**Guided air slide, 100 mm stroke**

**Who needs it and why**
Builders of assembly and handling machines need a pneumatic guided slide cylinder. It must push a tool back and forth between two set positions and keep it from turning, without a separate guide rail.

**What it must do**
- Stroke 100 mm, adjustable by at least 10 mm at each end
- Carry 6 kg, centred on the mounting face, at up to 500 mm/s in any mounting position
- Stop softly at every stroke setting
- Give 236 N of usable push both ways at 0.5 MPa
- Free play in rotation: no more than 0.1 degrees each way

**Air and surroundings**
- Dry filtered air without oil, 0.1 to 1.0 MPa; proof pressure 1.5 MPa
- Must move at 0.1 MPa when horizontal
- -10 to 60 °C, behind the machine's own guards
- Both hoses arrive at one end and stay still

**What it must fit**
- Space including travel and air fittings: 375 x 95 x 50 mm; tool and hoses excluded
- Mass: 1.9 kg at most
- Tool plate: four M6 screws on 90 x 67 mm, and two 6 mm pins 90 mm apart on the centre line
- Machine side: M6 screws from behind or M5 from the front; the machine is drilled to suit
- Air: taper fittings R1/8 to ISO 7-1, 1/4 inch tube
- Position switches can be added later without more machining

**Volume and cost**
- 2,000 a year
- Works cost below €120, bought parts included

**Our shop**
We are a machining shop for air cylinders. We cut pipe threads parallel only, and there is money for one special tool, up to €6,000.

## Design

**What the brief loads**

The usable push of 236 N sets the piston area. The end stop sets the strength: at 1.0 MPa the air keeps pushing while a 6 kg tool arrives at 500 mm/s. The tool's weight is a small load beside that. The still hoses, the 375 mm of space and the R1/8 fittings settle the layout.

**Which half moves**

The usual way is to fix the body and let the rods and end plates travel. With this stroke the plates span 291 mm, so they would sweep 391 mm, beyond the space allowed. I fix the plates and let the housing run between them. The air must then reach a moving body from a fixed end, so it goes through hollow rods.

**Two pistons that are also the guide**

One cylinder between two plain guide rods is the alternative. Allowing about 35 N of drag, it needs (236 + 35) / 0.5 = 542 mm². Around a 14 mm through rod that means a 32 mm bore, a body some 7 mm deeper and a third rod of about 0.3 kg.

Instead, each of two rods carries a piston at its middle. Two 25 mm bores around 14 mm rods give 2 x π/4 x (25² - 14²) = 674 mm², equal both ways: 337 N at 0.5 MPa and 674 N at 1.0 MPa. Two 20 mm bores would give only 160 N at 0.5 MPa.

**A rod sized by its air thread**

The R1/8 fitting screws into the rod's end, where the thread is 9.7 mm across. A 14 mm rod keeps 2.1 mm of wall there, and 1.6 mm under the set screw's flat; a 12 mm rod would keep 1.1 and 0.6 mm. The rod is C45 drawn tube with a 4.76 mm bore, turned, ground, hard chromed and polished.

Ball bushes would be longer, need hardened rods and cost more. I use four oil-soaked sintered bronze bushes, 14 x 18 x 10 mm, 130 mm apart along each rod. With 0.03 to 0.05 mm of play and rods 35 mm apart, the housing rolls 0.03/35 to 0.05/35 rad, or 0.05 to 0.08 degrees each way.

**Stopping without a bang**

Air cushions inside the cylinder work only at a fixed end of travel, and here the customer moves the end. So an oil shock absorber sits in each end of the housing and meets an adjusting bolt in the plate. The absorber can take 6.5 J over 7 mm. At 1.0 MPa, thrust brings 674 N x 7 mm = 4.72 J. The 6.75 kg of carriage and tool at 500 mm/s bring 0.84 J, for 5.56 J in all. Straight down, their weight adds 0.46 J and makes it 6.02 J; an absorber of the same size rated 5.9 J would fall 0.12 J short there. The peak force is about twice the mean: 2 x 6.02 / 0.007 = 1,720 N.

Only 10 mm of metal lies between the bores, exactly the absorber pocket's diameter. The pocket therefore sits 8 mm behind the rods' plane, which leaves 1.7 mm to each cylinder, but 1.1 mm at the undercuts for the air and 0.6 mm at the circlip grooves.

The offset tips the carriage. With the tool's mass taken at the mounting face, the moment is 1,720 x 8 + (1,720 - 674) x 14 = 28 N m, or 109 N on each bush. That is 0.8 MPa on the bronze. It puts about 6 N m into a rod, or 23 MPa, and about 70 MPa if trebled at the edge of the air hole.

**Getting air to both bores**

One rod has a 3 mm side hole left of its piston, the other right of it. At each end of the housing a 4 mm passage through the web joins the two bores. It is drilled from outside through an Rp1/8 port, which a plug then closes. Port and passage open into an undercut 26.2 mm across. The piston seal is 25.8 mm free, so it passes their edges untouched during assembly. At 500 mm/s the air runs through the side hole at 674 x 500 / 7.07 mm/s, or 48 m/s.

The shop cuts parallel threads, so taper fittings must wedge in them. That needs full-length R1/8 threads of 8 mm; shorter ones may run in without wedging.

**The housing and its covers**

Length adds up as 100 mm of stroke, 14.1 mm over piston and retainers, 3.3 mm of spare travel and 19.8 mm for a cover at each end: 157 mm.

Milled from solid, the two bores alone would turn 0.42 kg of aluminium into chips. At 2,000 a year an extrusion die is the better use of the one special tool; its price has yet to be quoted against the €6,000. The 6063 section arrives with both holes and two shallow bands on the work face, so only three lands need milling there. The bores are then honed and the housing hard anodised.

Each cover is turned from 6061 and holds a bush, a rod seal and a gasket. It is pressed in, 0.02 mm tight at nominal sizes, so that it adds no play. The smallest cover in the largest bore would be 0.01 mm loose, so such pairs must be swapped. A circlip backs it against 505 N at proof pressure.

**Plates that keep the rods parallel**

Both plates are one part, milled from 6061 flat bar to 16 mm thick. The rods stop on a 1.5 mm floor in bored seats, which sets the mounting pitch at 275 mm. Seats and mounting face are cut in one set-up. M6 set screws bear on flats on the rods.

An end blow tries to slide one plate along the machine, against the grip of its two mounting screws. At a friction of 0.15 each needs 1,720 / (2 x 0.15) = 5.7 kN of preload. Class 8.8 screws give about 10 kN as M6 but only 7 kN as M5, so M5 needs a torque wrench. The plate stands 2 mm back from the work face, so a tool that overhangs the housing clears it. If the tool reaches past the right plate, the air elbows must be swivelled aside, since they can stand about 9 mm in front of the work face. M3 holes in plates and housing await a switch rail and magnet.

**Bought parts and hoses**

Seals, circlips, bushes, absorbers, set screws, lock nuts, plugs and speed controllers are bought. Both controllers screw into the rods through the right plate, so the hoses never move. Grease on bores, rods and seals replaces oil in the air.

**Putting it together, and service**

Pistons go on the rods first, then rods into the housing, then covers and circlips. Absorbers and port plugs follow. The left plate goes on, then the right. The unit is stroked on a flat table before the rod screws are tightened, so that the rods line up. Bolts, plugs and speed controllers come last.

An absorber can be changed with both plates in place, since the gap beside the housing opens to 101 mm. The tool may have to come off first, because it can cover the lock screws. New seals mean removing both plates and pulling the covers.

**Check against the brief**

- Stroke and adjustment: met; 100 mm, and 12.5 mm at each end.
- Load and soft stop: met by calculation in any mounting position; at 1.0 MPa a stop brings 5.56 J when horizontal and 4.72 + 0.84 + 0.46 = 6.02 J straight down, of the 6.5 J allowed.
- Speed of 500 mm/s: to be tested.
- Push: met by calculation; about 300 N, against 236 N, after an estimated 35 N of drag, which is to be tested.
- Free play: met when new; 0.08 degrees at the loosest expected fit, and about 0.01 mm of wear then uses up the rest. How long that takes must be found in an endurance run and put to the buyer; if it is too short, rods and bushes must be paired for a closer fit.
- Moving at 0.1 MPa: to be tested; 67 N against about 35 N of drag.
- Proof pressure, dry air and temperature: to be tested.
- Hoses: met; both at the right end, and still.
- Space: met; 338 x 84 x 43 mm at the longest setting, within 375 x 95 x 50 mm.
- Mass: met; about 1.7 kg, below 1.9 kg.
- Tool, machine and air connections: met; four M6 on 90 x 67 mm, a 6 mm hole and slot 90 mm apart, plates that take M6 or M5, and Rp1/8 threads for the R1/8 fittings.
- Later switches: met; the M3 holes are there.
- Cost: not costed; quotes and machining times must be added up against the €120 before release. The extrusion, the shared plate and the plain bushes serve it.

Weak spots: the wall between a tool screw's hole and the cylinder is only 0.9 mm, so honing there needs watching, and the first housings' bores must be gauged at that spot. There is no brake, so an upright load drops when the air is dumped. The slide's instructions must therefore require every upright machine to have a lock of its own, which holds housing and tool without air. This stays open until the buyer confirms such a lock. The housing closes to 1 mm from each plate at full thrust, and the machine must guard that gap. The model includes neither the machine's lock nor its guard.

design.py (build123d, millimetres) builds the pieces and their assembly, and ends with product, the parts list, where each made piece names the folder of its shop programs. Its other words: bodies: what moves as one, the first standing still; joins: how the copies of a body hold; joints: a tree, each at 0 in the pose drawn; after: joints that move first; holds_by: the pair that keeps a setting, or hand, or load; flexible: thin and springy; stops: copies that meet at the end of a range; followers: pushed along until they touch; order: each copy with the way it comes from, and how far; show: about six seconds of the product at work; stands: false if it is held, hung or bolted down; mounted: what a wall, door or bench holds; carries: the load of its use; yearly: how many are made in a year; spec: the ratings, loads, sizes and flows of such a product; drives: what moves each axis; tools: tool points with their payload; tolerances: datums, sizes and fits that matter, by piece.

FILE: design.py
"""Twin-bore pneumatic slide unit, 25 bore, 100 stroke, with plain bearings and built-in shock absorbers.

The end plates are bolted down and the housing runs on two hollow rods, which carry the pistons and the air.
It stands on edge: the rods lie along x, one above the other, and the work face looks toward -y.
"""

import math

from build123d import *


# Layout
STROKE = 100
END_GAP = 1  # between housing and plate at each end of the full stroke
TRIM = 12.5  # what each adjusting bolt can take off the stroke
LEFT_TRIM = 10  # the left bolt is screwed in so far, and the housing rests on its tip
ROD_PITCH = 35
STOP_Y = 8  # bolts and absorbers lie behind the rods' plane, where the web is wide enough
MOUNT_PITCH = 67
EDGE = 0.5  # chamfer of the outer corners
MOUTH = 0.3  # chamfer of the holes

# Threads: major diameter, pitch, tap drill
M3 = (3, 0.5, 2.5)
M6 = (6, 1, 5)
M8_FINE = (8, 1, 7)
RP_1_8 = (9.728, 0.907, 8.6)
PORT_THREAD = 8  # in the rods, with its run-out; the housing's ports are tapped right through
PORT_ENGAGED = 5  # the speed controllers go in by the gauge length and one turn with the spanner
PORT_DEPTH = 9.5  # in the rods, with a flat floor; the housing's ports go through into the bore
DRILL_POINT = 140
LEAD_IN = 30  # angle of the chamfers that seals pass
REAM_STOCK = 0.2  # a reamed hole is drilled so much smaller
REAM_SHORT = 0.5  # and so much deeper

# Mounting holes of housing and plates: an M6 screw from one side, or an ISO 4762 M5 screw from the other
MOUNT_HOLE = 5.2
MOUNT_THREAD = 12
COUNTERBORE = 9.5
COUNTERBORE_DEPTH = 5.4

# Housing
HOUSING_L = 157
HOUSING_W = 79
HOUSING_H = 32
BAND_FROM = 7  # the shallow bands, from the centre line
BAND_TO = 27
BAND_DEPTH = 1
MOUNT_SPAN = 90
DOWEL = 6  # H7 once anodised, for ISO 8734 pins
DOWEL_SLOT = 8
DOWEL_DEPTH = 8
LOCK_SCREWS = (10, 26)  # the absorbers' set screws, from each end
MAGNET_HOLE_IN = 8  # M3 holes for a magnet holder in the lower side, from each end
MAGNET_HOLE_Y = 6
MAGNET_THREAD = 5
MAGNET_DRILL = 6.5
BORE = 25  # H7 once anodised; honed to Ra 0.1 before it, which leaves the seals about Ra 0.4
RECESS = 26  # takes the cover's flange and the circlip
RECESS_DEPTH = 5.3
CLIP_IN = 2  # from the end to the circlip's groove
PORT_IN = 19.5  # from each end, in the upper side
UNDERCUT = 26.2  # round each bore where port and passage open: wider than the free piston seal, which so passes their edges untouched
UNDERCUT_W = 10  # between its lead-ins, and wider than the port's thread; the seal's travel ends 2.5 short of the inner one
PASSAGE = 4  # runs on from each port through the web and joins the two bores; the port's plug closes it
PASSAGE_END = -ROD_PITCH / 2 + BORE / 2 - 0.5  # just inside the lower bore
POCKET = 10  # for the absorbers

# End plate
PLATE_T = 16
PLATE_W = 84
PLATE_H = 32
PLATE_FRONT = -14  # 2 behind the work face; its back stands as far beyond the housing's
SEAT_LIP = 1.5  # floor of each rod's seat: the rods stop on it, and so set the plates' distance and hold them square
SEAT_HOLE = 10.5  # through that floor, for plug or speed controller
SEAT_STOCK = 0.5  # the seat is drilled so much smaller, then bored H7 to the cylinders' pitch
RAIL_HOLES = ((1, -6.5), (-3, -1.5))
RAIL_DRILL = 4.5  # blind: 0.8 of metal stays between its point and the mounting hole
RAIL_POINT = 118
RAIL_THREAD = RAIL_DRILL - 1.5 * M3[1]

# Piston rod
ROD = 14
ROD_D = ROD - 0.05  # ground; with 0.01 of polished hard chrome it is f7, and has 0.03 of play in the bushes
ROD_BORE = 4.76  # 9/16 x 3/16 inch drawn tube
SPAN = HOUSING_L + STROKE + 2 * END_GAP
OVER_PLATES = SPAN + 2 * PLATE_T
PLATE_X = (SPAN + PLATE_T) / 2  # middle of a plate, with its mounting holes and set screws
ROD_L = OVER_PLATES - 2 * SEAT_LIP
ROD_LEAD = 0.6
SET_SCREW_POINT = 4  # ISO 4026 M6
FLAT_DEPTH = 0.5  # the flats at both ends lie in line and clock the rod
FLAT_W = SET_SCREW_POINT + 2 * FLAT_DEPTH  # the screw's chamfer bears on the flat's outer shoulder, and keeps the rod on the floor of its seat
FLAT_RUN_OUT = 12.7  # diameter of the flat's round inner end, which the seals climb as they go on
AIR_HOLE = 3
AIR_HOLE_AT = 9.5  # from the rod's middle

# O-rings of 1.5 cord, squeezed by a fifth
CORD = 1.5
CORD_GROOVE_W = 2
CORD_GROOVE_DEPTH = 1.2
PISTON_GASKET = 13.5
COVER_GASKET = 22.5

# Piston and its seal
PISTON_D = BORE - 0.2
PISTON_L = 12
PISTON_PLAY = 0.1  # between its retainers; the stop bolts, not the pistons, set the ends of the stroke
PISTON_GROOVE = 20
PISTON_GROOVE_W = 2.15
PISTON_SEAL_W = 1.8
PISTON_SEAL_H = 2.9  # free; squeezed by a seventh

# Rod cover, from its outer face inward
COVER_L = 16.5
COVER_PRESS = 0.02  # pressed home on its flange, so that the bearing has no play in the housing; the circlip backs it against the air
FLANGE_D = RECESS - 0.2
PILOT_D = BORE + COVER_PRESS  # anodised and with the bush in; centres the bearing in the cylinder bore itself
PILOT_TO = 11.7
NOSE_D = 22  # the port's air passes round it
GASKET_AT = 7.5
COVER_HOLE = ROD + 0.4
SEAL_AT = 1.2
SEAL_GROOVE = 18
SEAL_GROOVE_W = 3.15
ROD_SEAL_L = 2.8
ROD_SEAL_LIP = 0.15  # each lip stands out so far before fitting
BUSH_AT = 5.2
BUSH_OD = 18  # ISO 2795, in an H7 seat
BUSH_BORE = ROD  # H7 as fitted: it is sold F7, and pressed in on a shouldered m6 mandrel that sizes it
BUSH_L = 10
BUSH_PRESS = 0.04  # s7
RELIEF = 19  # keeps the rod's air hole open at the end of the stroke

# Circlips: thickness, lug height, ring width, plier hole, groove diameter, groove width, gap
BORE_CLIP = dict(t=1.2, lug=4.7, b=2.8, hole=2, groove=27.2, slot=1.3, gap=5.3)  # DIN 472 26 x 1.2
ROD_CLIP = dict(t=1, lug=3.5, b=2.1, hole=1.7, groove=13.4, slot=1.1, gap=3.3)  # DIN 471 14 x 1
CLIP_TO = CLIP_IN + BORE_CLIP["slot"]
COVER_IN = CLIP_TO
RETAINER_AT = (PISTON_L + PISTON_PLAY) / 2  # from the rod's middle

# Shock absorber
ABSORBER_D = POCKET - 0.15  # slips into a drilled pocket, and stands on its floor
ABSORBER_L = 40
ABSORBER_STROKE = 7
ABSORBER_GUIDE = 10
PLUNGER_D = 3
PLUNGER_PLAY = 0.05
PLUNGER_HEAD = (7, 3)  # diameter and length

# Adjusting bolt and ISO 4035 lock nut
BOLT_L = 35
BOLT_CHAMFER = 0.7
BOLT_KEY = 4
BOLT_SOCKET = 4
BOLT_PILOT = (4.1, 5)  # diameter and depth
NUT_AF = 13
NUT_H = 4

# ISO 4026 set screws and DIN 906 plugs
ROD_SCREW_L = 6
LOCK_SCREW_L = 8
SET_SCREW_KEY = 3
PLUG_L = 8  # R1/8, drawn plain at the diameter that it has midway along; flush with the housing's side or the plate's face
PLUG_KEY = 5
PLUG_SOCKET = 4

# Speed controller, from the plate's outer face outward
VALVE_THREAD = 8  # R1/8, under the collar: long enough to wedge in the rod before the collar meets the plate
VALVE_IN = SEAT_LIP + PORT_ENGAGED  # through the seat's floor and into the rod
VALVE_STEM = 10
VALVE_COLLAR = (12, 1)  # under the elbow
VALVE_BORE = 4
VALVE_CROSS_HOLE = 3.5
VALVE_CHAMBER = (11.6, 5)  # round the stem, inside the elbow
VALVE_BODY_D = 14
VALVE_BODY = (VALVE_THREAD - VALVE_IN + VALVE_COLLAR[1], 16)  # from, to
VALVE_HEX = (12, 3.5)  # across flats, height
VALVE_NUT = (9, 2.5)
VALVE_NEEDLE = 5
VALVE_KNOB = (7.5, 5.5)  # diameter, height
VALVE_RIM = (13.4, 0.6)  # flange of the metal guide round the release ring: diameter, thickness
VALVE_L = 28.5
TUBE = 6.35  # 1/4 inch air tube
TUBE_AT = 9.5
TUBE_REACH = 24
TUBE_DEPTH = 16
RING = (12.5, 2)  # release ring: diameter, thickness
RING_LIFT = 1
RING_SLEEVE = (8.4, 5)
RING_BARB = (9.4, 1)
SWIVELS = (-20, 27)  # upper and lower elbow, from -y toward the floor

# Places in the product
AXIS_Z = PLATE_W / 2
HOUSING_X = -STROKE / 2 + LEFT_TRIM
SIDES = (-1, 1)
UP = (Align.CENTER, Align.CENTER, Align.MIN)
DOWN = (Align.CENTER, Align.CENTER, Align.MAX)


def lead(radial):
    """Length of a seal's lead-in that rises by so much."""
    return radial / math.tan(math.radians(LEAD_IN))


def point(d, angle=DRILL_POINT):
    """Length of a drill's point."""
    return d / 2 / math.tan(math.radians(angle / 2))


def mouth(origin, inward):
    """The place of a hole: z runs into the metal."""
    return Plane(origin, z_dir=inward).location


def turned(*outline):
    """A body of revolution about z through the points (radius, z)."""
    with BuildPart() as body:
        with BuildSketch(Plane.XZ):
            Polygon(*outline, align=None)
        revolve(axis=Axis.Z)
    return body.part


def hole(d, depth, thread=None, thread_depth=0, flat=False, angle=DRILL_POINT):
    """A chamfered hole along z, with a plain thread at its major diameter."""
    top = (thread[0] if thread else d) / 2
    tapped = [(top, thread_depth), (d / 2, thread_depth)] if thread and thread_depth < depth else []
    r = d / 2 if tapped else top
    return turned((0, 0), (top + MOUTH, 0), (top, MOUTH), *tapped, (r, depth), (0, depth + (0 if flat else point(d, angle))))


def reamed_hole(d, depth):
    """Chamfered and blind, with a flat floor a little past the reamer's end."""
    r, drill = d / 2, (d - REAM_STOCK) / 2
    return turned((0, 0), (r + MOUTH, 0), (r, MOUTH), (r, depth), (drill, depth), (drill, depth + REAM_SHORT), (0, depth + REAM_SHORT))


def mounting_hole(length):
    """Counterbored at z = 0 and tapped M6 from the far side."""
    bore, drill, thread = COUNTERBORE / 2, MOUNT_HOLE / 2, M6[0] / 2
    return turned((0, 0), (bore + MOUTH, 0), (bore, MOUTH), (bore, COUNTERBORE_DEPTH), (drill, COUNTERBORE_DEPTH), (drill, length - MOUNT_THREAD),
                  (thread, length - MOUNT_THREAD), (thread, length - MOUTH), (thread + MOUTH, length), (0, length))


def through_hole(d, length):
    """Chamfered at both mouths."""
    r = d / 2
    return turned((0, 0), (r + MOUTH, 0), (r, MOUTH), (r, length - MOUTH), (r + MOUTH, length), (0, length))


def hexagon(across_flats, height):
    """A nut's body on z = 0, with its corners turned off."""
    flat, corner = across_flats / 2, across_flats / math.sqrt(3)
    drop = (corner - flat + 0.1) * math.tan(math.radians(30))
    crown = turned((0, 0), (flat - 0.1, 0), (corner, drop), (corner + 1, height / 2), (corner, height - drop), (flat - 0.1, height), (0, height))
    with BuildPart() as body:
        with BuildSketch():
            RegularPolygon(flat, 6, major_radius=False)
        extrude(amount=height)
        add(crown, mode=Mode.INTERSECT)
    return body.part


def housing_outline(stock=0):
    """The extrusion's outline as (y, z): three lands and two bands on the work face. Stock stands on the lands and the back."""
    face, floor, side = HOUSING_H / 2 + stock, HOUSING_H / 2 - BAND_DEPTH, HOUSING_W / 2
    half = [(face, side - EDGE - stock), (HOUSING_H / 2 - EDGE, side), (EDGE - HOUSING_H / 2, side), (-face, side - EDGE - stock),
            (-face, BAND_TO + stock), (-floor, BAND_TO - BAND_DEPTH), (-floor, BAND_FROM + BAND_DEPTH), (-face, BAND_FROM - stock)]
    return half + [(y, -z) for y, z in reversed(half)]


def cylinder_wall():
    """Half a bore as (radius, depth from the end): the flange's shoulder, the cover's seat, the undercut and the cylinder."""
    bore, recess, undercut = BORE / 2, RECESS / 2, UNDERCUT / 2
    near, far, flank = PORT_IN - UNDERCUT_W / 2, PORT_IN + UNDERCUT_W / 2, lead(undercut - bore)
    return [(recess, RECESS_DEPTH), (bore, RECESS_DEPTH + lead(recess - bore)), (bore, near - flank), (undercut, near), (undercut, far), (bore, far + flank), (bore, HOUSING_L / 2)]


def make_housing():
    end, face, side = HOUSING_L / 2, HOUSING_H / 2, HOUSING_W / 2
    recess, groove = RECESS / 2, BORE_CLIP["groove"] / 2
    cover_seat = turned((0, 0), (recess + MOUTH, 0), (recess, lead(MOUTH)), (recess, CLIP_IN), (groove, CLIP_IN), (groove, CLIP_TO), (recess, CLIP_TO),
                        *cylinder_wall(), (0, end))
    pocket = hole(POCKET, ABSORBER_L, flat=True)
    mounting = mounting_hole(HOUSING_H)
    dowel = reamed_hole(DOWEL, DOWEL_DEPTH)
    lock_screw = hole(M6[2], face + STOP_Y, M6, face + STOP_Y, flat=True)
    port = hole(RP_1_8[2], side - ROD_PITCH / 2, RP_1_8, side - ROD_PITCH / 2, flat=True)
    magnet = hole(M3[2], MAGNET_DRILL, M3, MAGNET_THREAD)
    with BuildPart() as housing:
        with BuildSketch(Plane.YZ):
            Polygon(*housing_outline(), align=None)  # the back is plain
        extrude(amount=end, both=True)
        with BuildSketch(Plane((-MOUNT_SPAN / 2, -face, 0), (1, 0, 0), (0, 1, 0))):  # locating slot
            SlotOverall(DOWEL_SLOT, DOWEL)
        extrude(amount=DOWEL_DEPTH, mode=Mode.SUBTRACT)
        chamfer([e for e in housing.edges(Select.LAST).group_by(Axis.Y)[0] if abs(e.center().X + MOUNT_SPAN / 2) < DOWEL_SLOT and abs(e.center().Z) < DOWEL], MOUTH)
        with Locations(mouth((MOUNT_SPAN / 2, -face, 0), (0, 1, 0))):
            add(dowel, mode=Mode.SUBTRACT)
        with Locations(*[mouth((s * end, 0, t * ROD_PITCH / 2), (-s, 0, 0)) for s in SIDES for t in SIDES]):
            add(cover_seat, mode=Mode.SUBTRACT)
        with Locations(*[mouth((s * end, STOP_Y, 0), (-s, 0, 0)) for s in SIDES]):
            add(pocket, mode=Mode.SUBTRACT)
        with Locations(*[mouth((s * MOUNT_SPAN / 2, face, t * MOUNT_PITCH / 2), (0, -1, 0)) for s in SIDES for t in SIDES]):
            add(mounting, mode=Mode.SUBTRACT)
        with Locations(*[mouth((s * (end - x), -face, 0), (0, 1, 0)) for s in SIDES for x in LOCK_SCREWS]):
            add(lock_screw, mode=Mode.SUBTRACT)
        with Locations(*[mouth((s * (end - PORT_IN), 0, side), (0, 0, -1)) for s in SIDES]):
            add(port, mode=Mode.SUBTRACT)
            Cylinder(PASSAGE / 2, side - PASSAGE_END, align=UP, mode=Mode.SUBTRACT)
        with Locations(*[mouth((s * (end - MAGNET_HOLE_IN), MAGNET_HOLE_Y, -side), (0, 0, 1)) for s in SIDES]):
            add(magnet, mode=Mode.SUBTRACT)
    return housing.part


def make_end_plate():
    """+x is the outer face. Both ends have the rail holes, so that one piece serves left and right."""
    mounting = mounting_hole(PLATE_H)
    seat, drilled, lip, floor = ROD / 2, (ROD - SEAT_STOCK) / 2, SEAT_HOLE / 2, PLATE_T - SEAT_LIP
    rod_seat = turned((0, 0), (seat + MOUTH, 0), (seat, MOUTH), (seat, floor - REAM_SHORT), (drilled, floor - REAM_SHORT), (drilled, floor),
                      (lip, floor), (lip, PLATE_T - MOUTH), (lip + MOUTH, PLATE_T), (0, PLATE_T))
    bolt_hole = through_hole(M8_FINE[0], PLATE_T)
    set_screw = hole(M6[2], -PLATE_FRONT, M6, -PLATE_FRONT, flat=True)
    rail = hole(M3[2], RAIL_DRILL, M3, RAIL_THREAD, angle=RAIL_POINT)
    with BuildPart() as plate:
        with Locations((0, PLATE_FRONT + PLATE_H / 2, 0)):
            Box(PLATE_T, PLATE_H, PLATE_W)
        chamfer(plate.edges().filter_by(Axis.X), EDGE)
        with Locations(*[mouth((-PLATE_T / 2, 0, t * ROD_PITCH / 2), (1, 0, 0)) for t in SIDES]):
            add(rod_seat, mode=Mode.SUBTRACT)
        with Locations(mouth((PLATE_T / 2, STOP_Y, 0), (-1, 0, 0))):
            add(bolt_hole, mode=Mode.SUBTRACT)
        with Locations(*[mouth((0, PLATE_FRONT, t * MOUNT_PITCH / 2), (0, 1, 0)) for t in SIDES]):
            add(mounting, mode=Mode.SUBTRACT)
        with Locations(*[mouth((0, PLATE_FRONT, t * ROD_PITCH / 2), (0, 1, 0)) for t in SIDES]):
            add(set_screw, mode=Mode.SUBTRACT)
        with Locations(*[mouth((x, y, t * PLATE_W / 2), (0, 0, -t)) for x, y in RAIL_HOLES for t in SIDES]):
            add(rail, mode=Mode.SUBTRACT)
    return plate.part


def make_piston_rod():
    """Along z about its middle. The air hole lies on the +z side of the piston; the second rod is turned end for end."""
    r, end = ROD_D / 2, ROD_L / 2
    clip = RETAINER_AT + ROD_CLIP["t"]
    half = [(r, clip - ROD_CLIP["slot"]), (ROD_CLIP["groove"] / 2, clip - ROD_CLIP["slot"]), (ROD_CLIP["groove"] / 2, clip), (r, clip),
            (r, end - lead(ROD_LEAD)), (r - ROD_LEAD, end), (ROD_BORE / 2, end)]
    port = hole(RP_1_8[2], PORT_DEPTH, RP_1_8, PORT_THREAD, flat=True)
    with BuildPart() as rod:
        with BuildSketch(Plane.XZ):
            Polygon(*[(x, -z) for x, z in reversed(half)], *half, align=None)
        revolve(axis=Axis.Z)
        with Locations(*[mouth((0, 0, s * end), (0, 0, -s)) for s in SIDES]):
            add(port, mode=Mode.SUBTRACT)
        with Locations(*[(0, -r, s * PLATE_X) for s in SIDES]):
            Box(ROD, 2 * FLAT_DEPTH, FLAT_W, mode=Mode.SUBTRACT)
        with Locations(*[(0, FLAT_DEPTH - r - FLAT_RUN_OUT / 2, s * (PLATE_X - FLAT_W / 2)) for s in SIDES]):
            Cylinder(FLAT_RUN_OUT / 2, ROD, rotation=(0, 90, 0), mode=Mode.SUBTRACT)
        with Locations(mouth((0, -r, AIR_HOLE_AT), (0, 1, 0))):
            Cylinder(AIR_HOLE / 2, r, align=UP, mode=Mode.SUBTRACT)
    return rod.part


def make_piston():
    with BuildPart() as piston:
        Cylinder(PISTON_D / 2, PISTON_L)
        Cylinder(ROD / 2, PISTON_L, mode=Mode.SUBTRACT)
        chamfer(piston.edges().filter_by(GeomType.CIRCLE), MOUTH)
        with BuildSketch(Plane.XZ):  # grooves for the piston seal and the gasket
            with Locations((PISTON_GROOVE / 2, 0)):
                Rectangle(BORE - PISTON_GROOVE, PISTON_GROOVE_W, align=(Align.MIN, Align.CENTER))
            with Locations((ROD / 2, 0)):
                Rectangle(2 * CORD_GROOVE_DEPTH, CORD_GROOVE_W)
        revolve(axis=Axis.Z, mode=Mode.SUBTRACT)
    return piston.part


def cover_outside(pilot_d=PILOT_D):
    """The cover's outline as (radius, z), from the flange to the nose."""
    flange, pilot, nose = FLANGE_D / 2, pilot_d / 2, NOSE_D / 2
    seat = RECESS_DEPTH + lead(RECESS / 2 - flange) - COVER_IN
    return [(flange - MOUTH, 0), (flange, MOUTH), (flange, seat), (pilot, seat + lead(flange - pilot)), (pilot, PILOT_TO - lead(EDGE)), (pilot - EDGE, PILOT_TO),
            (nose, PILOT_TO), (nose, COVER_L - MOUTH), (nose - MOUTH, COVER_L)]


def cover_inside(seat_d=BUSH_OD):
    """The cover's bore as (radius, z), from the nose to the flange."""
    relief, seat, lip = RELIEF / 2, seat_d / 2, COVER_HOLE / 2
    return [(relief, COVER_L), (relief, BUSH_AT + BUSH_L + lead(relief - seat)), (seat, BUSH_AT + BUSH_L), (seat, BUSH_AT), (lip, BUSH_AT), (lip, MOUTH), (lip + MOUTH, 0)]


def make_rod_cover():
    with BuildPart() as cover:
        with BuildSketch(Plane.XZ):
            Polygon(*cover_outside(), *cover_inside(), align=None)
            with Locations((BORE / 2, GASKET_AT)):
                Rectangle(2 * CORD_GROOVE_DEPTH, CORD_GROOVE_W, mode=Mode.SUBTRACT)
            with Locations((0, SEAL_AT)):
                Rectangle(SEAL_GROOVE / 2, SEAL_GROOVE_W, align=(Align.MIN, Align.MIN), mode=Mode.SUBTRACT)
        revolve(axis=Axis.Z)
    return cover.part


def make_adjusting_bolt():
    """The hardened tip lies at z = 0, the socket at the top."""
    pilot = turned((0, 0), (BOLT_PILOT[0] / 2, 0), (BOLT_PILOT[0] / 2, BOLT_PILOT[1]), (0, BOLT_PILOT[1] + point(BOLT_PILOT[0])))
    with BuildPart() as bolt:
        Cylinder(M8_FINE[0] / 2, BOLT_L, align=UP)
        chamfer(bolt.edges().filter_by(GeomType.CIRCLE), BOLT_CHAMFER)
        with Locations(mouth((0, 0, BOLT_L), (0, 0, -1))):
            add(pilot, mode=Mode.SUBTRACT)
        with BuildSketch(Plane.XY.offset(BOLT_L)):
            RegularPolygon(BOLT_KEY / 2, 6, major_radius=False)
        extrude(amount=-BOLT_SOCKET, mode=Mode.SUBTRACT)
    return bolt.part


def make_lock_nut():
    body = hexagon(NUT_AF, NUT_H)
    with BuildPart() as nut:
        add(body)
        Cylinder(M8_FINE[0] / 2, NUT_H, align=UP, mode=Mode.SUBTRACT)
    return nut.part


def make_set_screw(length):
    with BuildPart() as screw:
        Cylinder(M6[0] / 2, length, align=DOWN)
        chamfer(screw.edges().filter_by(GeomType.CIRCLE).sort_by(Axis.Z)[-1], 0.6 * M6[1])
        chamfer(screw.edges().filter_by(GeomType.CIRCLE).sort_by(Axis.Z)[0], (M6[0] - SET_SCREW_POINT) / 2)
        with BuildSketch():
            RegularPolygon(SET_SCREW_KEY / 2, 6, major_radius=False)
        extrude(amount=-SET_SCREW_KEY, mode=Mode.SUBTRACT)
    return screw.part


def make_port_plug():
    with BuildPart() as plug:
        Cylinder(RP_1_8[0] / 2, PLUG_L, align=DOWN)
        chamfer(plug.edges().filter_by(GeomType.CIRCLE), 0.6 * RP_1_8[1])
        with BuildSketch():
            RegularPolygon(PLUG_KEY / 2, 6, major_radius=False)
        extrude(amount=-PLUG_SOCKET, mode=Mode.SUBTRACT)
    return plug.part


def make_bush():
    with BuildPart() as bush:
        Cylinder((BUSH_OD + BUSH_PRESS) / 2, BUSH_L, align=UP)
        Cylinder(BUSH_BORE / 2, BUSH_L, align=UP, mode=Mode.SUBTRACT)
        chamfer(bush.edges().filter_by(GeomType.CIRCLE), MOUTH)
    return bush.part


def make_o_ring(bore):
    with BuildPart() as ring:
        Torus((bore + CORD) / 2, CORD / 2)
    return ring.part


def make_rod_seal():
    """Two lips that open toward +z, the pressure; the heel stands on z = 0."""
    inner, outer, lip = ROD_D / 2, SEAL_GROOVE / 2, ROD_SEAL_LIP
    waist, tip = 0.55 * ROD_SEAL_L, 0.25 * (outer - inner)
    with BuildPart() as seal:
        with BuildSketch(Plane.XZ):
            Polygon((inner + lip / 2, 0), (outer - lip / 2, 0), (outer - lip / 2, waist), (outer + lip, ROD_SEAL_L), (outer + lip - tip, ROD_SEAL_L),
                    ((inner + outer) / 2, waist), (inner - lip + tip, ROD_SEAL_L), (inner - lip, ROD_SEAL_L), (inner + lip / 2, waist), align=None)
        revolve(axis=Axis.Z)
    return seal.part


def make_piston_seal():
    """A wide foot and a narrow web with a round crown."""
    foot, web = PISTON_GROOVE / 2, 0.6 * PISTON_SEAL_W
    with BuildPart() as seal:
        with BuildSketch(Plane.XZ):
            with Locations((foot, 0)):
                Rectangle(0.3 * PISTON_SEAL_H, PISTON_SEAL_W, align=(Align.MIN, Align.CENTER))
                Rectangle(PISTON_SEAL_H - web / 2, web, align=(Align.MIN, Align.CENTER))
            with Locations((foot + PISTON_SEAL_H - web / 2, 0)):
                Circle(web / 2)
        revolve(axis=Axis.Z)
    return seal.part


def make_bore_circlip():
    c = BORE_CLIP
    outer = c["groove"] / 2
    reach, across = outer - c["lug"] + c["hole"], c["gap"] / 2 + c["hole"]
    turn = math.asin(across / reach)
    with BuildPart() as ring:
        with BuildSketch() as flat:
            Circle(outer + c["b"])
            with Locations((0, -0.2 * c["b"])):
                Circle(outer - 0.8 * c["b"], mode=Mode.SUBTRACT)  # off centre: the ring thins toward its lugs
            with Locations(Rot(0, 0, math.degrees(turn)) * Pos(-c["gap"] / 4, -outer)):
                Rectangle(2 * c["hole"] + c["gap"] / 2, 2 * c["lug"])
            mirror(about=Plane.YZ)
            Circle(outer, mode=Mode.INTERSECT)
            Rectangle(c["gap"], 2 * outer, align=(Align.CENTER, Align.MAX), mode=Mode.SUBTRACT)
            fillet(flat.vertices(), 0.2 * c["b"])
            with Locations(*[(s * across, -reach * math.cos(turn)) for s in SIDES]):
                Circle(c["hole"] / 2, mode=Mode.SUBTRACT)
        extrude(amount=c["t"])
    return ring.part


def make_piston_retainer():
    c = ROD_CLIP
    inner, wide = c["groove"] / 2, 2 * c["hole"]
    across = (c["gap"] + wide) / 2
    with BuildPart() as ring:
        with BuildSketch() as flat:
            with Locations((0, 0.2 * c["b"])):
                Circle(inner + 0.8 * c["b"])
            with Locations(*[(s * across, -0.6 * inner) for s in SIDES]):
                Rectangle(wide, inner + c["lug"], align=(Align.CENTER, Align.MAX))
            Circle(inner + c["lug"], mode=Mode.INTERSECT)
            Circle(inner, mode=Mode.SUBTRACT)
            Rectangle(c["gap"], inner + 2 * c["lug"], align=(Align.CENTER, Align.MAX), mode=Mode.SUBTRACT)
            fillet(flat.vertices(), 0.15 * c["b"])
            with Locations(*[(s * across, -math.sqrt((inner + c["lug"] - c["hole"]) ** 2 - across**2)) for s in SIDES]):
                Circle(c["hole"] / 2, mode=Mode.SUBTRACT)
        extrude(amount=c["t"])
    return ring.part


def make_absorber_body():
    """Its nose lies at z = 0 and is the stroke's hard stop. Oil, orifices and return spring are sealed inside."""
    with BuildPart() as body:
        Cylinder(ABSORBER_D / 2, ABSORBER_L, align=DOWN)
        chamfer(body.edges().filter_by(GeomType.CIRCLE), EDGE)
        Cylinder((PLUNGER_D + PLUNGER_PLAY) / 2, ABSORBER_GUIDE, align=DOWN, mode=Mode.SUBTRACT)
        with Locations((0, 0, -ABSORBER_GUIDE)):
            Cylinder((PLUNGER_HEAD[0] + PLUNGER_PLAY) / 2, PLUNGER_HEAD[1] + ABSORBER_STROKE + 2 * PLUNGER_PLAY, align=DOWN, mode=Mode.SUBTRACT)
    return body.part


def make_absorber_plunger():
    """Its tip lies at z = 0."""
    with BuildPart() as plunger:
        Cylinder(PLUNGER_D / 2, ABSORBER_STROKE + ABSORBER_GUIDE, align=DOWN)
        chamfer(plunger.edges().sort_by(Axis.Z)[-1], MOUTH)
        with Locations((0, 0, -ABSORBER_STROKE - ABSORBER_GUIDE)):
            Cylinder(PLUNGER_HEAD[0] / 2, PLUNGER_HEAD[1], align=DOWN)
    return plunger.part


def make_valve_stud():
    """The speed controller's metal part: thread, stem, hexagon, and the needle's lock nut and knob."""
    head, nut = hexagon(*VALVE_HEX), hexagon(*VALVE_NUT)
    with BuildPart() as stud:
        with Locations((0, 0, -VALVE_IN)):
            Cylinder(RP_1_8[0] / 2, VALVE_THREAD, align=UP)
        chamfer(stud.edges().sort_by(Axis.Z)[0], 0.6 * RP_1_8[1])
        with Locations((0, 0, VALVE_BODY[0])):
            Cylinder(VALVE_COLLAR[0] / 2, VALVE_COLLAR[1], align=DOWN)
            Cylinder(VALVE_STEM / 2, VALVE_BODY[1] - VALVE_BODY[0], align=UP)
        with Locations((0, 0, VALVE_BODY[1])):
            add(head)
            Cylinder(VALVE_NEEDLE / 2, VALVE_L - VALVE_BODY[1], align=UP)
        with Locations((0, 0, VALVE_BODY[1] + VALVE_HEX[1])):
            add(nut)
        with Locations((0, 0, VALVE_L)):
            Cylinder(VALVE_KNOB[0] / 2, VALVE_KNOB[1], align=DOWN)
        chamfer(stud.faces().sort_by(Axis.Z)[-1].edges(), 2 * EDGE)
        with Locations((0, 0, -VALVE_IN)):
            Cylinder(VALVE_BORE / 2, VALVE_IN + TUBE_AT + VALVE_BORE, align=UP, mode=Mode.SUBTRACT)
        with Locations(mouth((0, 0, TUBE_AT), (0, -1, 0))):
            Cylinder(VALVE_CROSS_HOLE / 2, 2 * VALVE_STEM, mode=Mode.SUBTRACT)
    return stud.part


def make_valve_body():
    """The elbow swivels on the stud; the tube goes in from -y."""
    length = TUBE_REACH - RING[1] - RING_LIFT
    with BuildPart() as body:
        with Locations((0, 0, VALVE_BODY[0])):
            Cylinder(VALVE_BODY_D / 2, VALVE_BODY[1] - VALVE_BODY[0], align=UP)
        with Locations(mouth((0, 0, TUBE_AT), (0, -1, 0))):
            Cylinder(VALVE_STEM / 2, length, align=UP)
        with Locations(mouth((0, VALVE_RIM[1] - length, TUBE_AT), (0, 1, 0))):
            Cylinder(VALVE_BODY_D / 2, length - VALVE_RIM[1] - VALVE_BODY_D / 2 - EDGE, align=UP)
            Cylinder(VALVE_RIM[0] / 2, VALVE_RIM[1], align=DOWN)
        Cylinder(VALVE_STEM / 2, VALVE_L, align=UP, mode=Mode.SUBTRACT)
        with Locations((0, 0, TUBE_AT)):
            Cylinder(VALVE_CHAMBER[0] / 2, VALVE_CHAMBER[1], mode=Mode.SUBTRACT)
        with Locations(mouth((0, -TUBE_REACH, TUBE_AT), (0, 1, 0))):
            Cylinder(VALVE_BORE / 2, TUBE_REACH, align=UP, mode=Mode.SUBTRACT)
            Cylinder(TUBE / 2, TUBE_DEPTH, align=UP, mode=Mode.SUBTRACT)
            Cylinder(RING_SLEEVE[0] / 2, RING[1] + RING_SLEEVE[1], align=UP, mode=Mode.SUBTRACT)
        with Locations(mouth((0, RING[1] + RING_SLEEVE[1] - RING_BARB[1] - TUBE_REACH, TUBE_AT), (0, 1, 0))):
            Cylinder(RING_BARB[0] / 2, RING_BARB[1], align=UP, mode=Mode.SUBTRACT)
    return body.part


def make_release_ring():
    with BuildPart() as ring:
        with Locations(mouth((0, -TUBE_REACH, TUBE_AT), (0, 1, 0))):
            Cylinder(RING[0] / 2, RING[1], align=UP)
            fillet(ring.faces().sort_by(Axis.Y)[0].edges(), EDGE)
            Cylinder(RING_SLEEVE[0] / 2, RING[1] + RING_SLEEVE[1], align=UP)
            with Locations((0, 0, RING[1] + RING_SLEEVE[1])):
                Cylinder(RING_BARB[0] / 2, RING_BARB[1], align=DOWN)
            Cylinder(TUBE / 2, RING[1] + RING_SLEEVE[1], align=UP, mode=Mode.SUBTRACT)
    return ring.part


def along(x, z, way, y=0):
    """Lays a piece's z along +x or -x; z is measured from the unit's centre line."""
    return Location((x, y, AXIS_Z + z), (0, 90 * way, 0))


def facing(x, y, z):
    """Turns a screw's socket toward the work face."""
    return Location((x, y, AXIS_Z + z), (90, 0, 0))


def inside_end(side, depth):
    """The x that lies so deep inside the housing's left (-1) or right (1) end."""
    return HOUSING_X + side * (HOUSING_L / 2 - depth)


RODS = (ROD_PITCH / 2, -ROD_PITCH / 2)  # upper, lower
CORNERS = [(s, z) for z in RODS for s in SIDES]
BOLT_TIPS = (inside_end(-1, 0), SPAN / 2 - END_GAP)
PLUNGER_TIPS = (inside_end(-1, 0), inside_end(1, -ABSORBER_STROKE))
VALVES = [Pos(OVER_PLATES / 2, 0, AXIS_Z + z) * Rot(swivel, 0, 0) * Rot(0, 90, 0) for z, swivel in zip(RODS, SWIVELS)]

if __name__ == "__main__":
    housing, plate, rod, piston, cover, bolt = make_housing(), make_end_plate(), make_piston_rod(), make_piston(), make_rod_cover(), make_adjusting_bolt()
    piston_seal, rod_seal, piston_gasket, cover_gasket = make_piston_seal(), make_rod_seal(), make_o_ring(PISTON_GASKET), make_o_ring(COVER_GASKET)
    bush, circlip, retainer, nut, plug = make_bush(), make_bore_circlip(), make_piston_retainer(), make_lock_nut(), make_port_plug()
    rod_screw, lock_screw = make_set_screw(ROD_SCREW_L), make_set_screw(LOCK_SCREW_L)
    absorber, plunger = make_absorber_body(), make_absorber_plunger()
    stud, elbow, release_ring = make_valve_stud(), make_valve_body(), make_release_ring()
    assembly = Compound(children=[
        *[Location((s * PLATE_X, 0, AXIS_Z), (0, 90 - 90 * s, 0)) * plate for s in SIDES],  # End plate
        *[along(0, z, way) * rod for z, way in zip(RODS, SIDES)],  # Piston rod
        *[along(0, z, 1) * piston for z in RODS],  # Piston
        *[along(0, z, 1) * piston_seal for z in RODS],  # Piston seal
        *[along(0, z, 1) * piston_gasket for z in RODS],  # Piston gasket
        *[along(s * RETAINER_AT, z, s) * retainer for s, z in CORNERS],  # Piston retainer
        *[facing(s * PLATE_X, FLAT_DEPTH - ROD_D / 2 - ROD_SCREW_L, z) * rod_screw for s, z in CORNERS],  # Rod set screw
        *[along(x, 0, s, STOP_Y) * bolt for s, x in zip(SIDES, BOLT_TIPS)],  # Adjusting bolt
        *[along(s * OVER_PLATES / 2, 0, s, STOP_Y) * nut for s in SIDES],  # Lock nut
        *[along(-OVER_PLATES / 2, z, -1) * plug for z in RODS],  # Port plug
        *[place * stud for place in VALVES],  # Speed controller stud
        VALVES[0] * elbow,  # Blue speed controller elbow-1
        VALVES[1] * elbow,  # Red speed controller elbow-1
        *[place * release_ring for place in VALVES],  # Speed controller release ring
        Location((HOUSING_X, 0, AXIS_Z)) * housing,  # Housing-1
        *[along(inside_end(s, COVER_IN), z, -s) * cover for s, z in CORNERS],  # Rod cover
        *[along(inside_end(s, COVER_IN + BUSH_AT), z, -s) * bush for s, z in CORNERS],  # Bush
        *[along(inside_end(s, COVER_IN + SEAL_AT), z, -s) * rod_seal for s, z in CORNERS],  # Rod seal
        *[along(inside_end(s, COVER_IN + GASKET_AT), z, -s) * cover_gasket for s, z in CORNERS],  # Cover gasket
        *[along(inside_end(s, COVER_IN), z, s) * circlip for s, z in CORNERS],  # Bore circlip
        *[along(inside_end(s, 0), 0, s, STOP_Y) * absorber for s in SIDES],  # Shock absorber body
        *[along(x, 0, s, STOP_Y) * plunger for s, x in zip(SIDES, PLUNGER_TIPS)],  # Shock absorber plunger
        *[facing(inside_end(s, x), STOP_Y - ABSORBER_D / 2 - LOCK_SCREW_L, 0) * lock_screw for s in SIDES for x in LOCK_SCREWS],  # Absorber set screw
        *[Location((inside_end(s, PORT_IN), 0, AXIS_Z + HOUSING_W / 2)) * plug for s in SIDES],  # Port plug
    ])


def copies(name, *numbers):
    return [f"{name}-{n}" for n in numbers]


def pipe_thread(length, top=0):
    return [{"male": True, "d": RP_1_8[0], "pitch": RP_1_8[1], "taper": "1:16", "from": [0, 0, top], "to": [0, 0, top - length]}]


def put(names, way, travel):
    return {"put": names, "from": way, "travel": travel}


def rod_group(n):
    """A piston with its seals, slid on from the end that has no air hole and locked between its retainers."""
    clear = [-SIDES[n - 1], 0, 0]
    return {"group": f"rod {n}", "steps": [
        {"group": f"piston {n}", "steps": [{"put": [f"Piston-{n}"]}, put([f"Piston gasket-{n}"], clear, PISTON_L), put([f"Piston seal-{n}"], clear, PISTON_L)]},
        {"put": [f"Piston rod-{n}"]},
        put([f"@piston {n}"], clear, ROD_L / 2 + PISTON_L),
        *[put([f"Piston retainer-{2 * n - 1 + k}"], [s, 0, 0], ROD_L / 2) for k, s in enumerate(SIDES)]]}


def cover_group(n):
    out = CORNERS[n - 1][0]
    return {"group": f"cover {n}", "steps": [{"put": [f"Rod cover-{n}"]}, put([f"Bush-{n}"], [-out, 0, 0], COVER_L),
                                             put([f"Rod seal-{n}"], [out, 0, 0], COVER_L), put([f"Cover gasket-{n}"], [-out, 0, 0], COVER_L)]}


AREA = 2 * math.pi / 4 * (BORE**2 - ROD**2)  # mm2, the same both ways
WORKING_MPA, MOST_MPA, PROOF_MPA = 0.5, 1.0, 1.5
ABSORBER_JOULES = 6.5
STOP_JOULES = 6.02  # the hardest stop: straight down at 1.0 MPa, with full payload at 500 mm/s
IMPACT = round(2 * 1000 * STOP_JOULES / ABSORBER_STROKE)  # N at its peak, twice the absorber's mean force
PAYLOAD_KG = 6
TURN = 360 / M8_FINE[1]  # degrees of a bolt or nut for each mm
LEFT_END, RIGHT_END = -LEFT_TRIM, STROKE - LEFT_TRIM
ABSORBER = f"shock absorber, plain body {ABSORBER_D:g} x {ABSORBER_L}, oil, {ABSORBER_STROKE} mm stroke, {ABSORBER_JOULES} J, spring return"
VALVE = f"speed controller elbow R1/8, thread {VALVE_THREAD} long, with thread sealant, meter-out, push-in for 1/4 inch tube, 10 bar"
FREED = {"left bolt": -LEFT_TRIM * TURN}

# Supply: filtered air at 0.1 to 1.0 MPa from the machine's 5/2 valve; its dump valve is the emergency stop.
# Upper speed controller -> upper rod -> left chambers of both bores: the housing runs left.
# Lower speed controller -> lower rod -> right chambers of both bores: the housing runs right.
# Each absorber is rated 6.5 J. At 1.0 MPa it takes 4.72 J of thrust, and 0.84 J from carriage and full payload at 500 mm/s: 5.56 J.
# Running straight down, their weight adds 0.46 J: 6.02 J.
# Bores, rods, bushes and all seals are coated with lithium soap grease as they go in, 6 g in all; the air then needs no oil.
# Greased, the seals and bushes drag about 35 N under the full payload, against 67 N of thrust at 0.1 MPa.
# The housing closes to 1 mm on each plate with its full thrust: the machine that it is built into guards that gap.
product = {
    "name": "Twin-bore pneumatic slide unit 25 x 100",
    "yearly": 2000,
    "pieces": {
        "Housing": {"folder": "housing", "material": "aluminium 6063-T6", "finish": "aluminium"},
        "End plate": {"folder": "end_plate", "material": "aluminium 6061-T6", "finish": "aluminium",
                      "threads": [{"male": False, "d": M8_FINE[0], "pitch": M8_FINE[1], "from": [-PLATE_T / 2, STOP_Y, 0], "to": [PLATE_T / 2, STOP_Y, 0]}]},
        "Piston rod": {"folder": "piston_rod", "material": "steel C45", "finish": "chrome"},
        "Piston": {"folder": "piston", "material": "aluminium 6061-T6", "finish": "aluminium"},
        "Rod cover": {"folder": "rod_cover", "material": "aluminium 6061-T6", "finish": "aluminium"},
        "Adjusting bolt": {"folder": "adjusting_bolt", "material": "alloy steel 42CrMo4", "finish": "nickel",
                           "threads": [{"male": True, "d": M8_FINE[0], "pitch": M8_FINE[1], "from": [0, 0, 0], "to": [0, 0, BOLT_L]}]},
        "Bush": {"bought": "sintered bronze bush 14 x 18 x 10, ISO 2795, F7 / s7", "material": "sintered bronze SINT-A50, oil-soaked", "finish": "bronze", "grams": 6.8},
        "Piston seal": {"bought": "pneumatic piston seal 25 x 20 x 1.8, NBR, round crown, fitted with grease", "material": "rubber NBR", "finish": "black rubber", "grams": 0.3},
        "Rod seal": {"bought": "pneumatic rod seal 14 x 18 x 2.8, NBR u-cup, fitted with grease", "material": "rubber NBR", "finish": "black rubber", "grams": 0.3},
        "Piston gasket": {"bought": f"ORING {PISTON_GASKET}x{CORD}", "material": "rubber NBR"},
        "Cover gasket": {"bought": f"ORING {COVER_GASKET}x{CORD}", "material": "rubber NBR"},
        "Piston retainer": {"bought": "shaft circlip DIN 471 14 x 1, groove 13.4 x 1.1", "material": "spring steel", "finish": "blackened spring steel", "grams": 0.65, "flexible": True},
        "Bore circlip": {"bought": "bore circlip DIN 472 26 x 1.2, groove 27.2 x 1.3", "material": "spring steel", "finish": "blackened spring steel", "grams": 1.6, "flexible": True},
        "Rod set screw": {"bought": f"ISO4026 M6x{ROD_SCREW_L}", "material": "steel, 45H", "finish": "blackened steel"},
        "Absorber set screw": {"bought": f"ISO4026 M6x{LOCK_SCREW_L}", "material": "steel, 45H", "finish": "blackened steel"},
        "Lock nut": {"bought": "ISO4035 M8x1", "material": "steel", "finish": "nickel"},
        "Port plug": {"bought": f"taper screw plug DIN906 R1/8, steel, hexagon socket {PLUG_KEY}, with thread sealant", "material": "mild steel S235", "finish": "nickel", "grams": 3.6, "threads": pipe_thread(PLUG_L)},
        "Shock absorber body": {"bought": ABSORBER, "material": "steel", "finish": "nickel", "grams": 23},
        "Shock absorber plunger": {"bought": ABSORBER, "material": "hardened steel", "finish": "chrome", "grams": 2},
        "Speed controller stud": {"bought": VALVE, "material": "brass", "finish": "nickel", "grams": 18, "threads": pipe_thread(VALVE_THREAD, VALVE_THREAD - VALVE_IN)},
        "Blue speed controller elbow": {"bought": VALVE, "material": "PBT", "finish": "#1636c8 plastic", "grams": 3.5},
        "Red speed controller elbow": {"bought": VALVE, "material": "PBT", "finish": "#a01420 plastic", "grams": 3.5},
        "Speed controller release ring": {"bought": VALVE, "material": "POM", "finish": "#ff7a1e plastic", "grams": 0.4},
    },
    "tolerances": {  # the seat, whose grip alone holds the bush, and the pilot on both sides of its gasket
        "Rod cover": {"features": [{"at": [BUSH_OD / 2, 0, BUSH_AT + BUSH_L / 2], "size": "H7"},
                                   *[{"at": [PILOT_D / 2, 0, GASKET_AT + s * CORD_GROOVE_W], "size": "js7"} for s in SIDES]]}},
    "bodies": {
        "frame": copies("End plate", 1, 2) + copies("Piston rod", 1, 2) + copies("Piston", 1, 2),
        "carriage": ["Housing-1", *copies("Shock absorber body", 1, 2), *copies("Port plug", 3, 4),
                     *[c for name in ("Rod cover", "Bush", "Rod seal", "Cover gasket", "Bore circlip", "Absorber set screw") for c in copies(name, 1, 2, 3, 4)]],
        "left plunger": ["Shock absorber plunger-1"], "right plunger": ["Shock absorber plunger-2"],
        "left bolt": ["Adjusting bolt-1"], "right bolt": ["Adjusting bolt-2"],
        "left nut": ["Lock nut-1"], "right nut": ["Lock nut-2"],
    },
    "joins": [*[[f"Bush-{n}", f"Rod cover-{n}", "press"] for n in (1, 2, 3, 4)], *[[f"Rod cover-{n}", "Housing-1", "press"] for n in (1, 2, 3, 4)],
              *[[f"Bore circlip-{n}", "Housing-1", "snap"] for n in (1, 2, 3, 4)],
              *[[f"Piston retainer-{n}", f"Piston rod-{(n + 1) // 2}", "snap"] for n in (1, 2, 3, 4)]],
    "joints": [  # bolts and nuts unscrew right off; their ranges are those of setting the stroke from 100 down to 75
        {"name": "slide", "type": "slide", "on": "frame", "moves": "carriage", "at": [HOUSING_X, 0, AXIS_Z + RODS[0]], "axis": [1, 0, 0], "range": [LEFT_END, RIGHT_END], "after": FREED},
        {"name": "left plunger", "type": "slide", "on": "carriage", "moves": "left plunger", "at": [inside_end(-1, ABSORBER_GUIDE / 2), STOP_Y, AXIS_Z], "axis": [-1, 0, 0], "range": [0, ABSORBER_STROKE]},
        {"name": "right plunger", "type": "slide", "on": "carriage", "moves": "right plunger", "at": [inside_end(1, ABSORBER_GUIDE / 2), STOP_Y, AXIS_Z], "axis": [1, 0, 0], "range": [-ABSORBER_STROKE, 0]},
        {"name": "left bolt", "type": "screw", "on": "frame", "moves": "left bolt", "at": [-PLATE_X, STOP_Y, AXIS_Z], "axis": [1, 0, 0], "pitch": M8_FINE[1],
         "range": [-LEFT_TRIM * TURN, (TRIM - LEFT_TRIM) * TURN], "after": {"slide": STROKE / 2, "left nut": (TRIM - LEFT_TRIM) * TURN}, "holds_by": ["Lock nut-1", "End plate-1"]},
        {"name": "right bolt", "type": "screw", "on": "frame", "moves": "right bolt", "at": [PLATE_X, STOP_Y, AXIS_Z], "axis": [-1, 0, 0], "pitch": M8_FINE[1],
         "range": [0, TRIM * TURN], "after": {"right nut": TRIM * TURN}, "holds_by": ["Lock nut-2", "End plate-2"]},
        {"name": "left nut", "type": "screw", "on": "left bolt", "moves": "left nut", "at": [-(OVER_PLATES + NUT_H) / 2, STOP_Y, AXIS_Z], "axis": [-1, 0, 0], "pitch": M8_FINE[1],
         "range": [-LEFT_TRIM * TURN, (TRIM - LEFT_TRIM) * TURN], "after": FREED},
        {"name": "right nut", "type": "screw", "on": "right bolt", "moves": "right nut", "at": [(OVER_PLATES + NUT_H) / 2, STOP_Y, AXIS_Z], "axis": [1, 0, 0], "pitch": M8_FINE[1], "range": [0, TRIM * TURN]},
    ],
    "stops": [{"joint": "slide", "at": LEFT_END, "between": ["Shock absorber body-1", "Adjusting bolt-1"]},
              {"joint": "slide", "at": RIGHT_END, "between": ["Shock absorber body-2", "Adjusting bolt-2"]}],
    "followers": [{"joint": "left plunger", "between": ["Shock absorber plunger-1", "Adjusting bolt-1"], "toward": 1},
                  {"joint": "right plunger", "between": ["Shock absorber plunger-2", "Adjusting bolt-2"], "toward": 1}],
    "drives": [{"joint": "slide", "by": ["Piston-1", "Housing-1"], "rated": round(AREA * WORKING_MPA), "peak": round(AREA * MOST_MPA), "speed": 500, "brake": False}],  # both pistons drive, and the figures are their sum without seal friction
    "tools": [{"on": "Housing-1", "at": [HOUSING_X, -HOUSING_H / 2, AXIS_Z], "payload_kg": PAYLOAD_KG}],
    "carries": [{"on": ["Housing-1"], "newtons": 10 * PAYLOAD_KG}],
    "stands": False,
    "mounted": copies("End plate", 1, 2),
    "order": [
        rod_group(1), rod_group(2), *[cover_group(n) for n in (1, 2, 3, 4)],
        {"put": ["Housing-1"]},
        *[put([f"@rod {n}"], [1, 0, 0], ROD_L) for n in (1, 2)],
        *[put([f"@cover {n + 1}"], [s, 0, 0], HOUSING_L) for n, (s, z) in enumerate(CORNERS)],
        *[put(copies("Bore circlip", 1 + k, 3 + k), [s, 0, 0], HOUSING_L) for k, s in enumerate(SIDES)],
        *[put([f"Shock absorber body-{1 + k}", f"Shock absorber plunger-{1 + k}"], [s, 0, 0], HOUSING_L) for k, s in enumerate(SIDES)],
        put(copies("Absorber set screw", 1, 2, 3, 4), [0, -1, 0], HOUSING_H),
        put(copies("Port plug", 3, 4), [0, 0, 1], 2 * PLUG_L),
        put(["End plate-1"], [-1, 0, 0], 2 * PLATE_T),  # the rods are held and clocked by the flats at their free ends
        put(copies("Rod set screw", 1, 3), [0, -1, 0], 2 * ROD_SCREW_L),
        put(["End plate-2"], [1, 0, 0], 2 * PLATE_T),  # on a flat table; the housing is stroked to line up the rods before the screws are tightened
        put(copies("Rod set screw", 2, 4), [0, -1, 0], 2 * ROD_SCREW_L),
        *[put([f"{name}-{1 + k}"], [s, 0, 0], BOLT_L) for name in ("Adjusting bolt", "Lock nut") for k, s in enumerate(SIDES)],
        put(copies("Port plug", 1, 2), [-1, 0, 0], 2 * PLUG_L),
        *[put([f"Speed controller stud-{n}", f"{colour} speed controller elbow-1", f"Speed controller release ring-{n}"], [1, 0, 0], VALVE_L) for n, colour in ((1, "Blue"), (2, "Red"))],
    ],
    "show": [
        {"move": {"slide": RIGHT_END}, "seconds": 0.9},
        {"move": {"left bolt": -LEFT_TRIM * TURN, "left nut": -LEFT_TRIM * TURN}, "seconds": 0.8},
        {"move": {"slide": LEFT_END}, "seconds": 1},
        {"move": {"slide": RIGHT_END}, "seconds": 1},
        {"move": {"slide": LEFT_END}, "seconds": 1},
        {"move": {"slide": RIGHT_END}, "seconds": 1},
    ],
    "spec": {
        "grams": 1700,
        "loads": [{"in": "Housing-1", "bar": 10 * PROOF_MPA}, {"on": "Housing-1", "newtons": 10 * PAYLOAD_KG, "way": [0, 1, 0], "at": [HOUSING_X, -HOUSING_H / 2, AXIS_Z]},
                  *[{"on": f"Adjusting bolt-{1 + k}", "newtons": IMPACT, "way": [s, 0, 0], "at": [BOLT_TIPS[k], STOP_Y, AXIS_Z]} for k, s in enumerate(SIDES)],
                  *[{"on": f"Piston-{n}", "newtons": round(AREA / 2 * PROOF_MPA), "way": [1, 0, 0]} for n in (1, 2)]],
        "work": [{"drive": "slide", "by": "fluid", "out": "slide", "travel": STROKE, "newtons": round(0.7 * AREA * WORKING_MPA), "rated": round(AREA * WORKING_MPA)}],
        "mates": [["Housing-1", "M6"], ["End plate-1", "M6"], ["End plate-2", "M6"]],
        "flows": [{"of": "air", "bar": 10 * MOST_MPA, "in": list((valve * Pos(0, 3 - TUBE_REACH + RING_SLEEVE[1], TUBE_AT)).position),
                   "out": [inside_end(s, COVER_IN + COVER_L + 2), -(ROD + BORE) / 4, AXIS_Z - z], "bore": 2} for valve, s, z in zip(VALVES, SIDES, RODS)],
    },
}
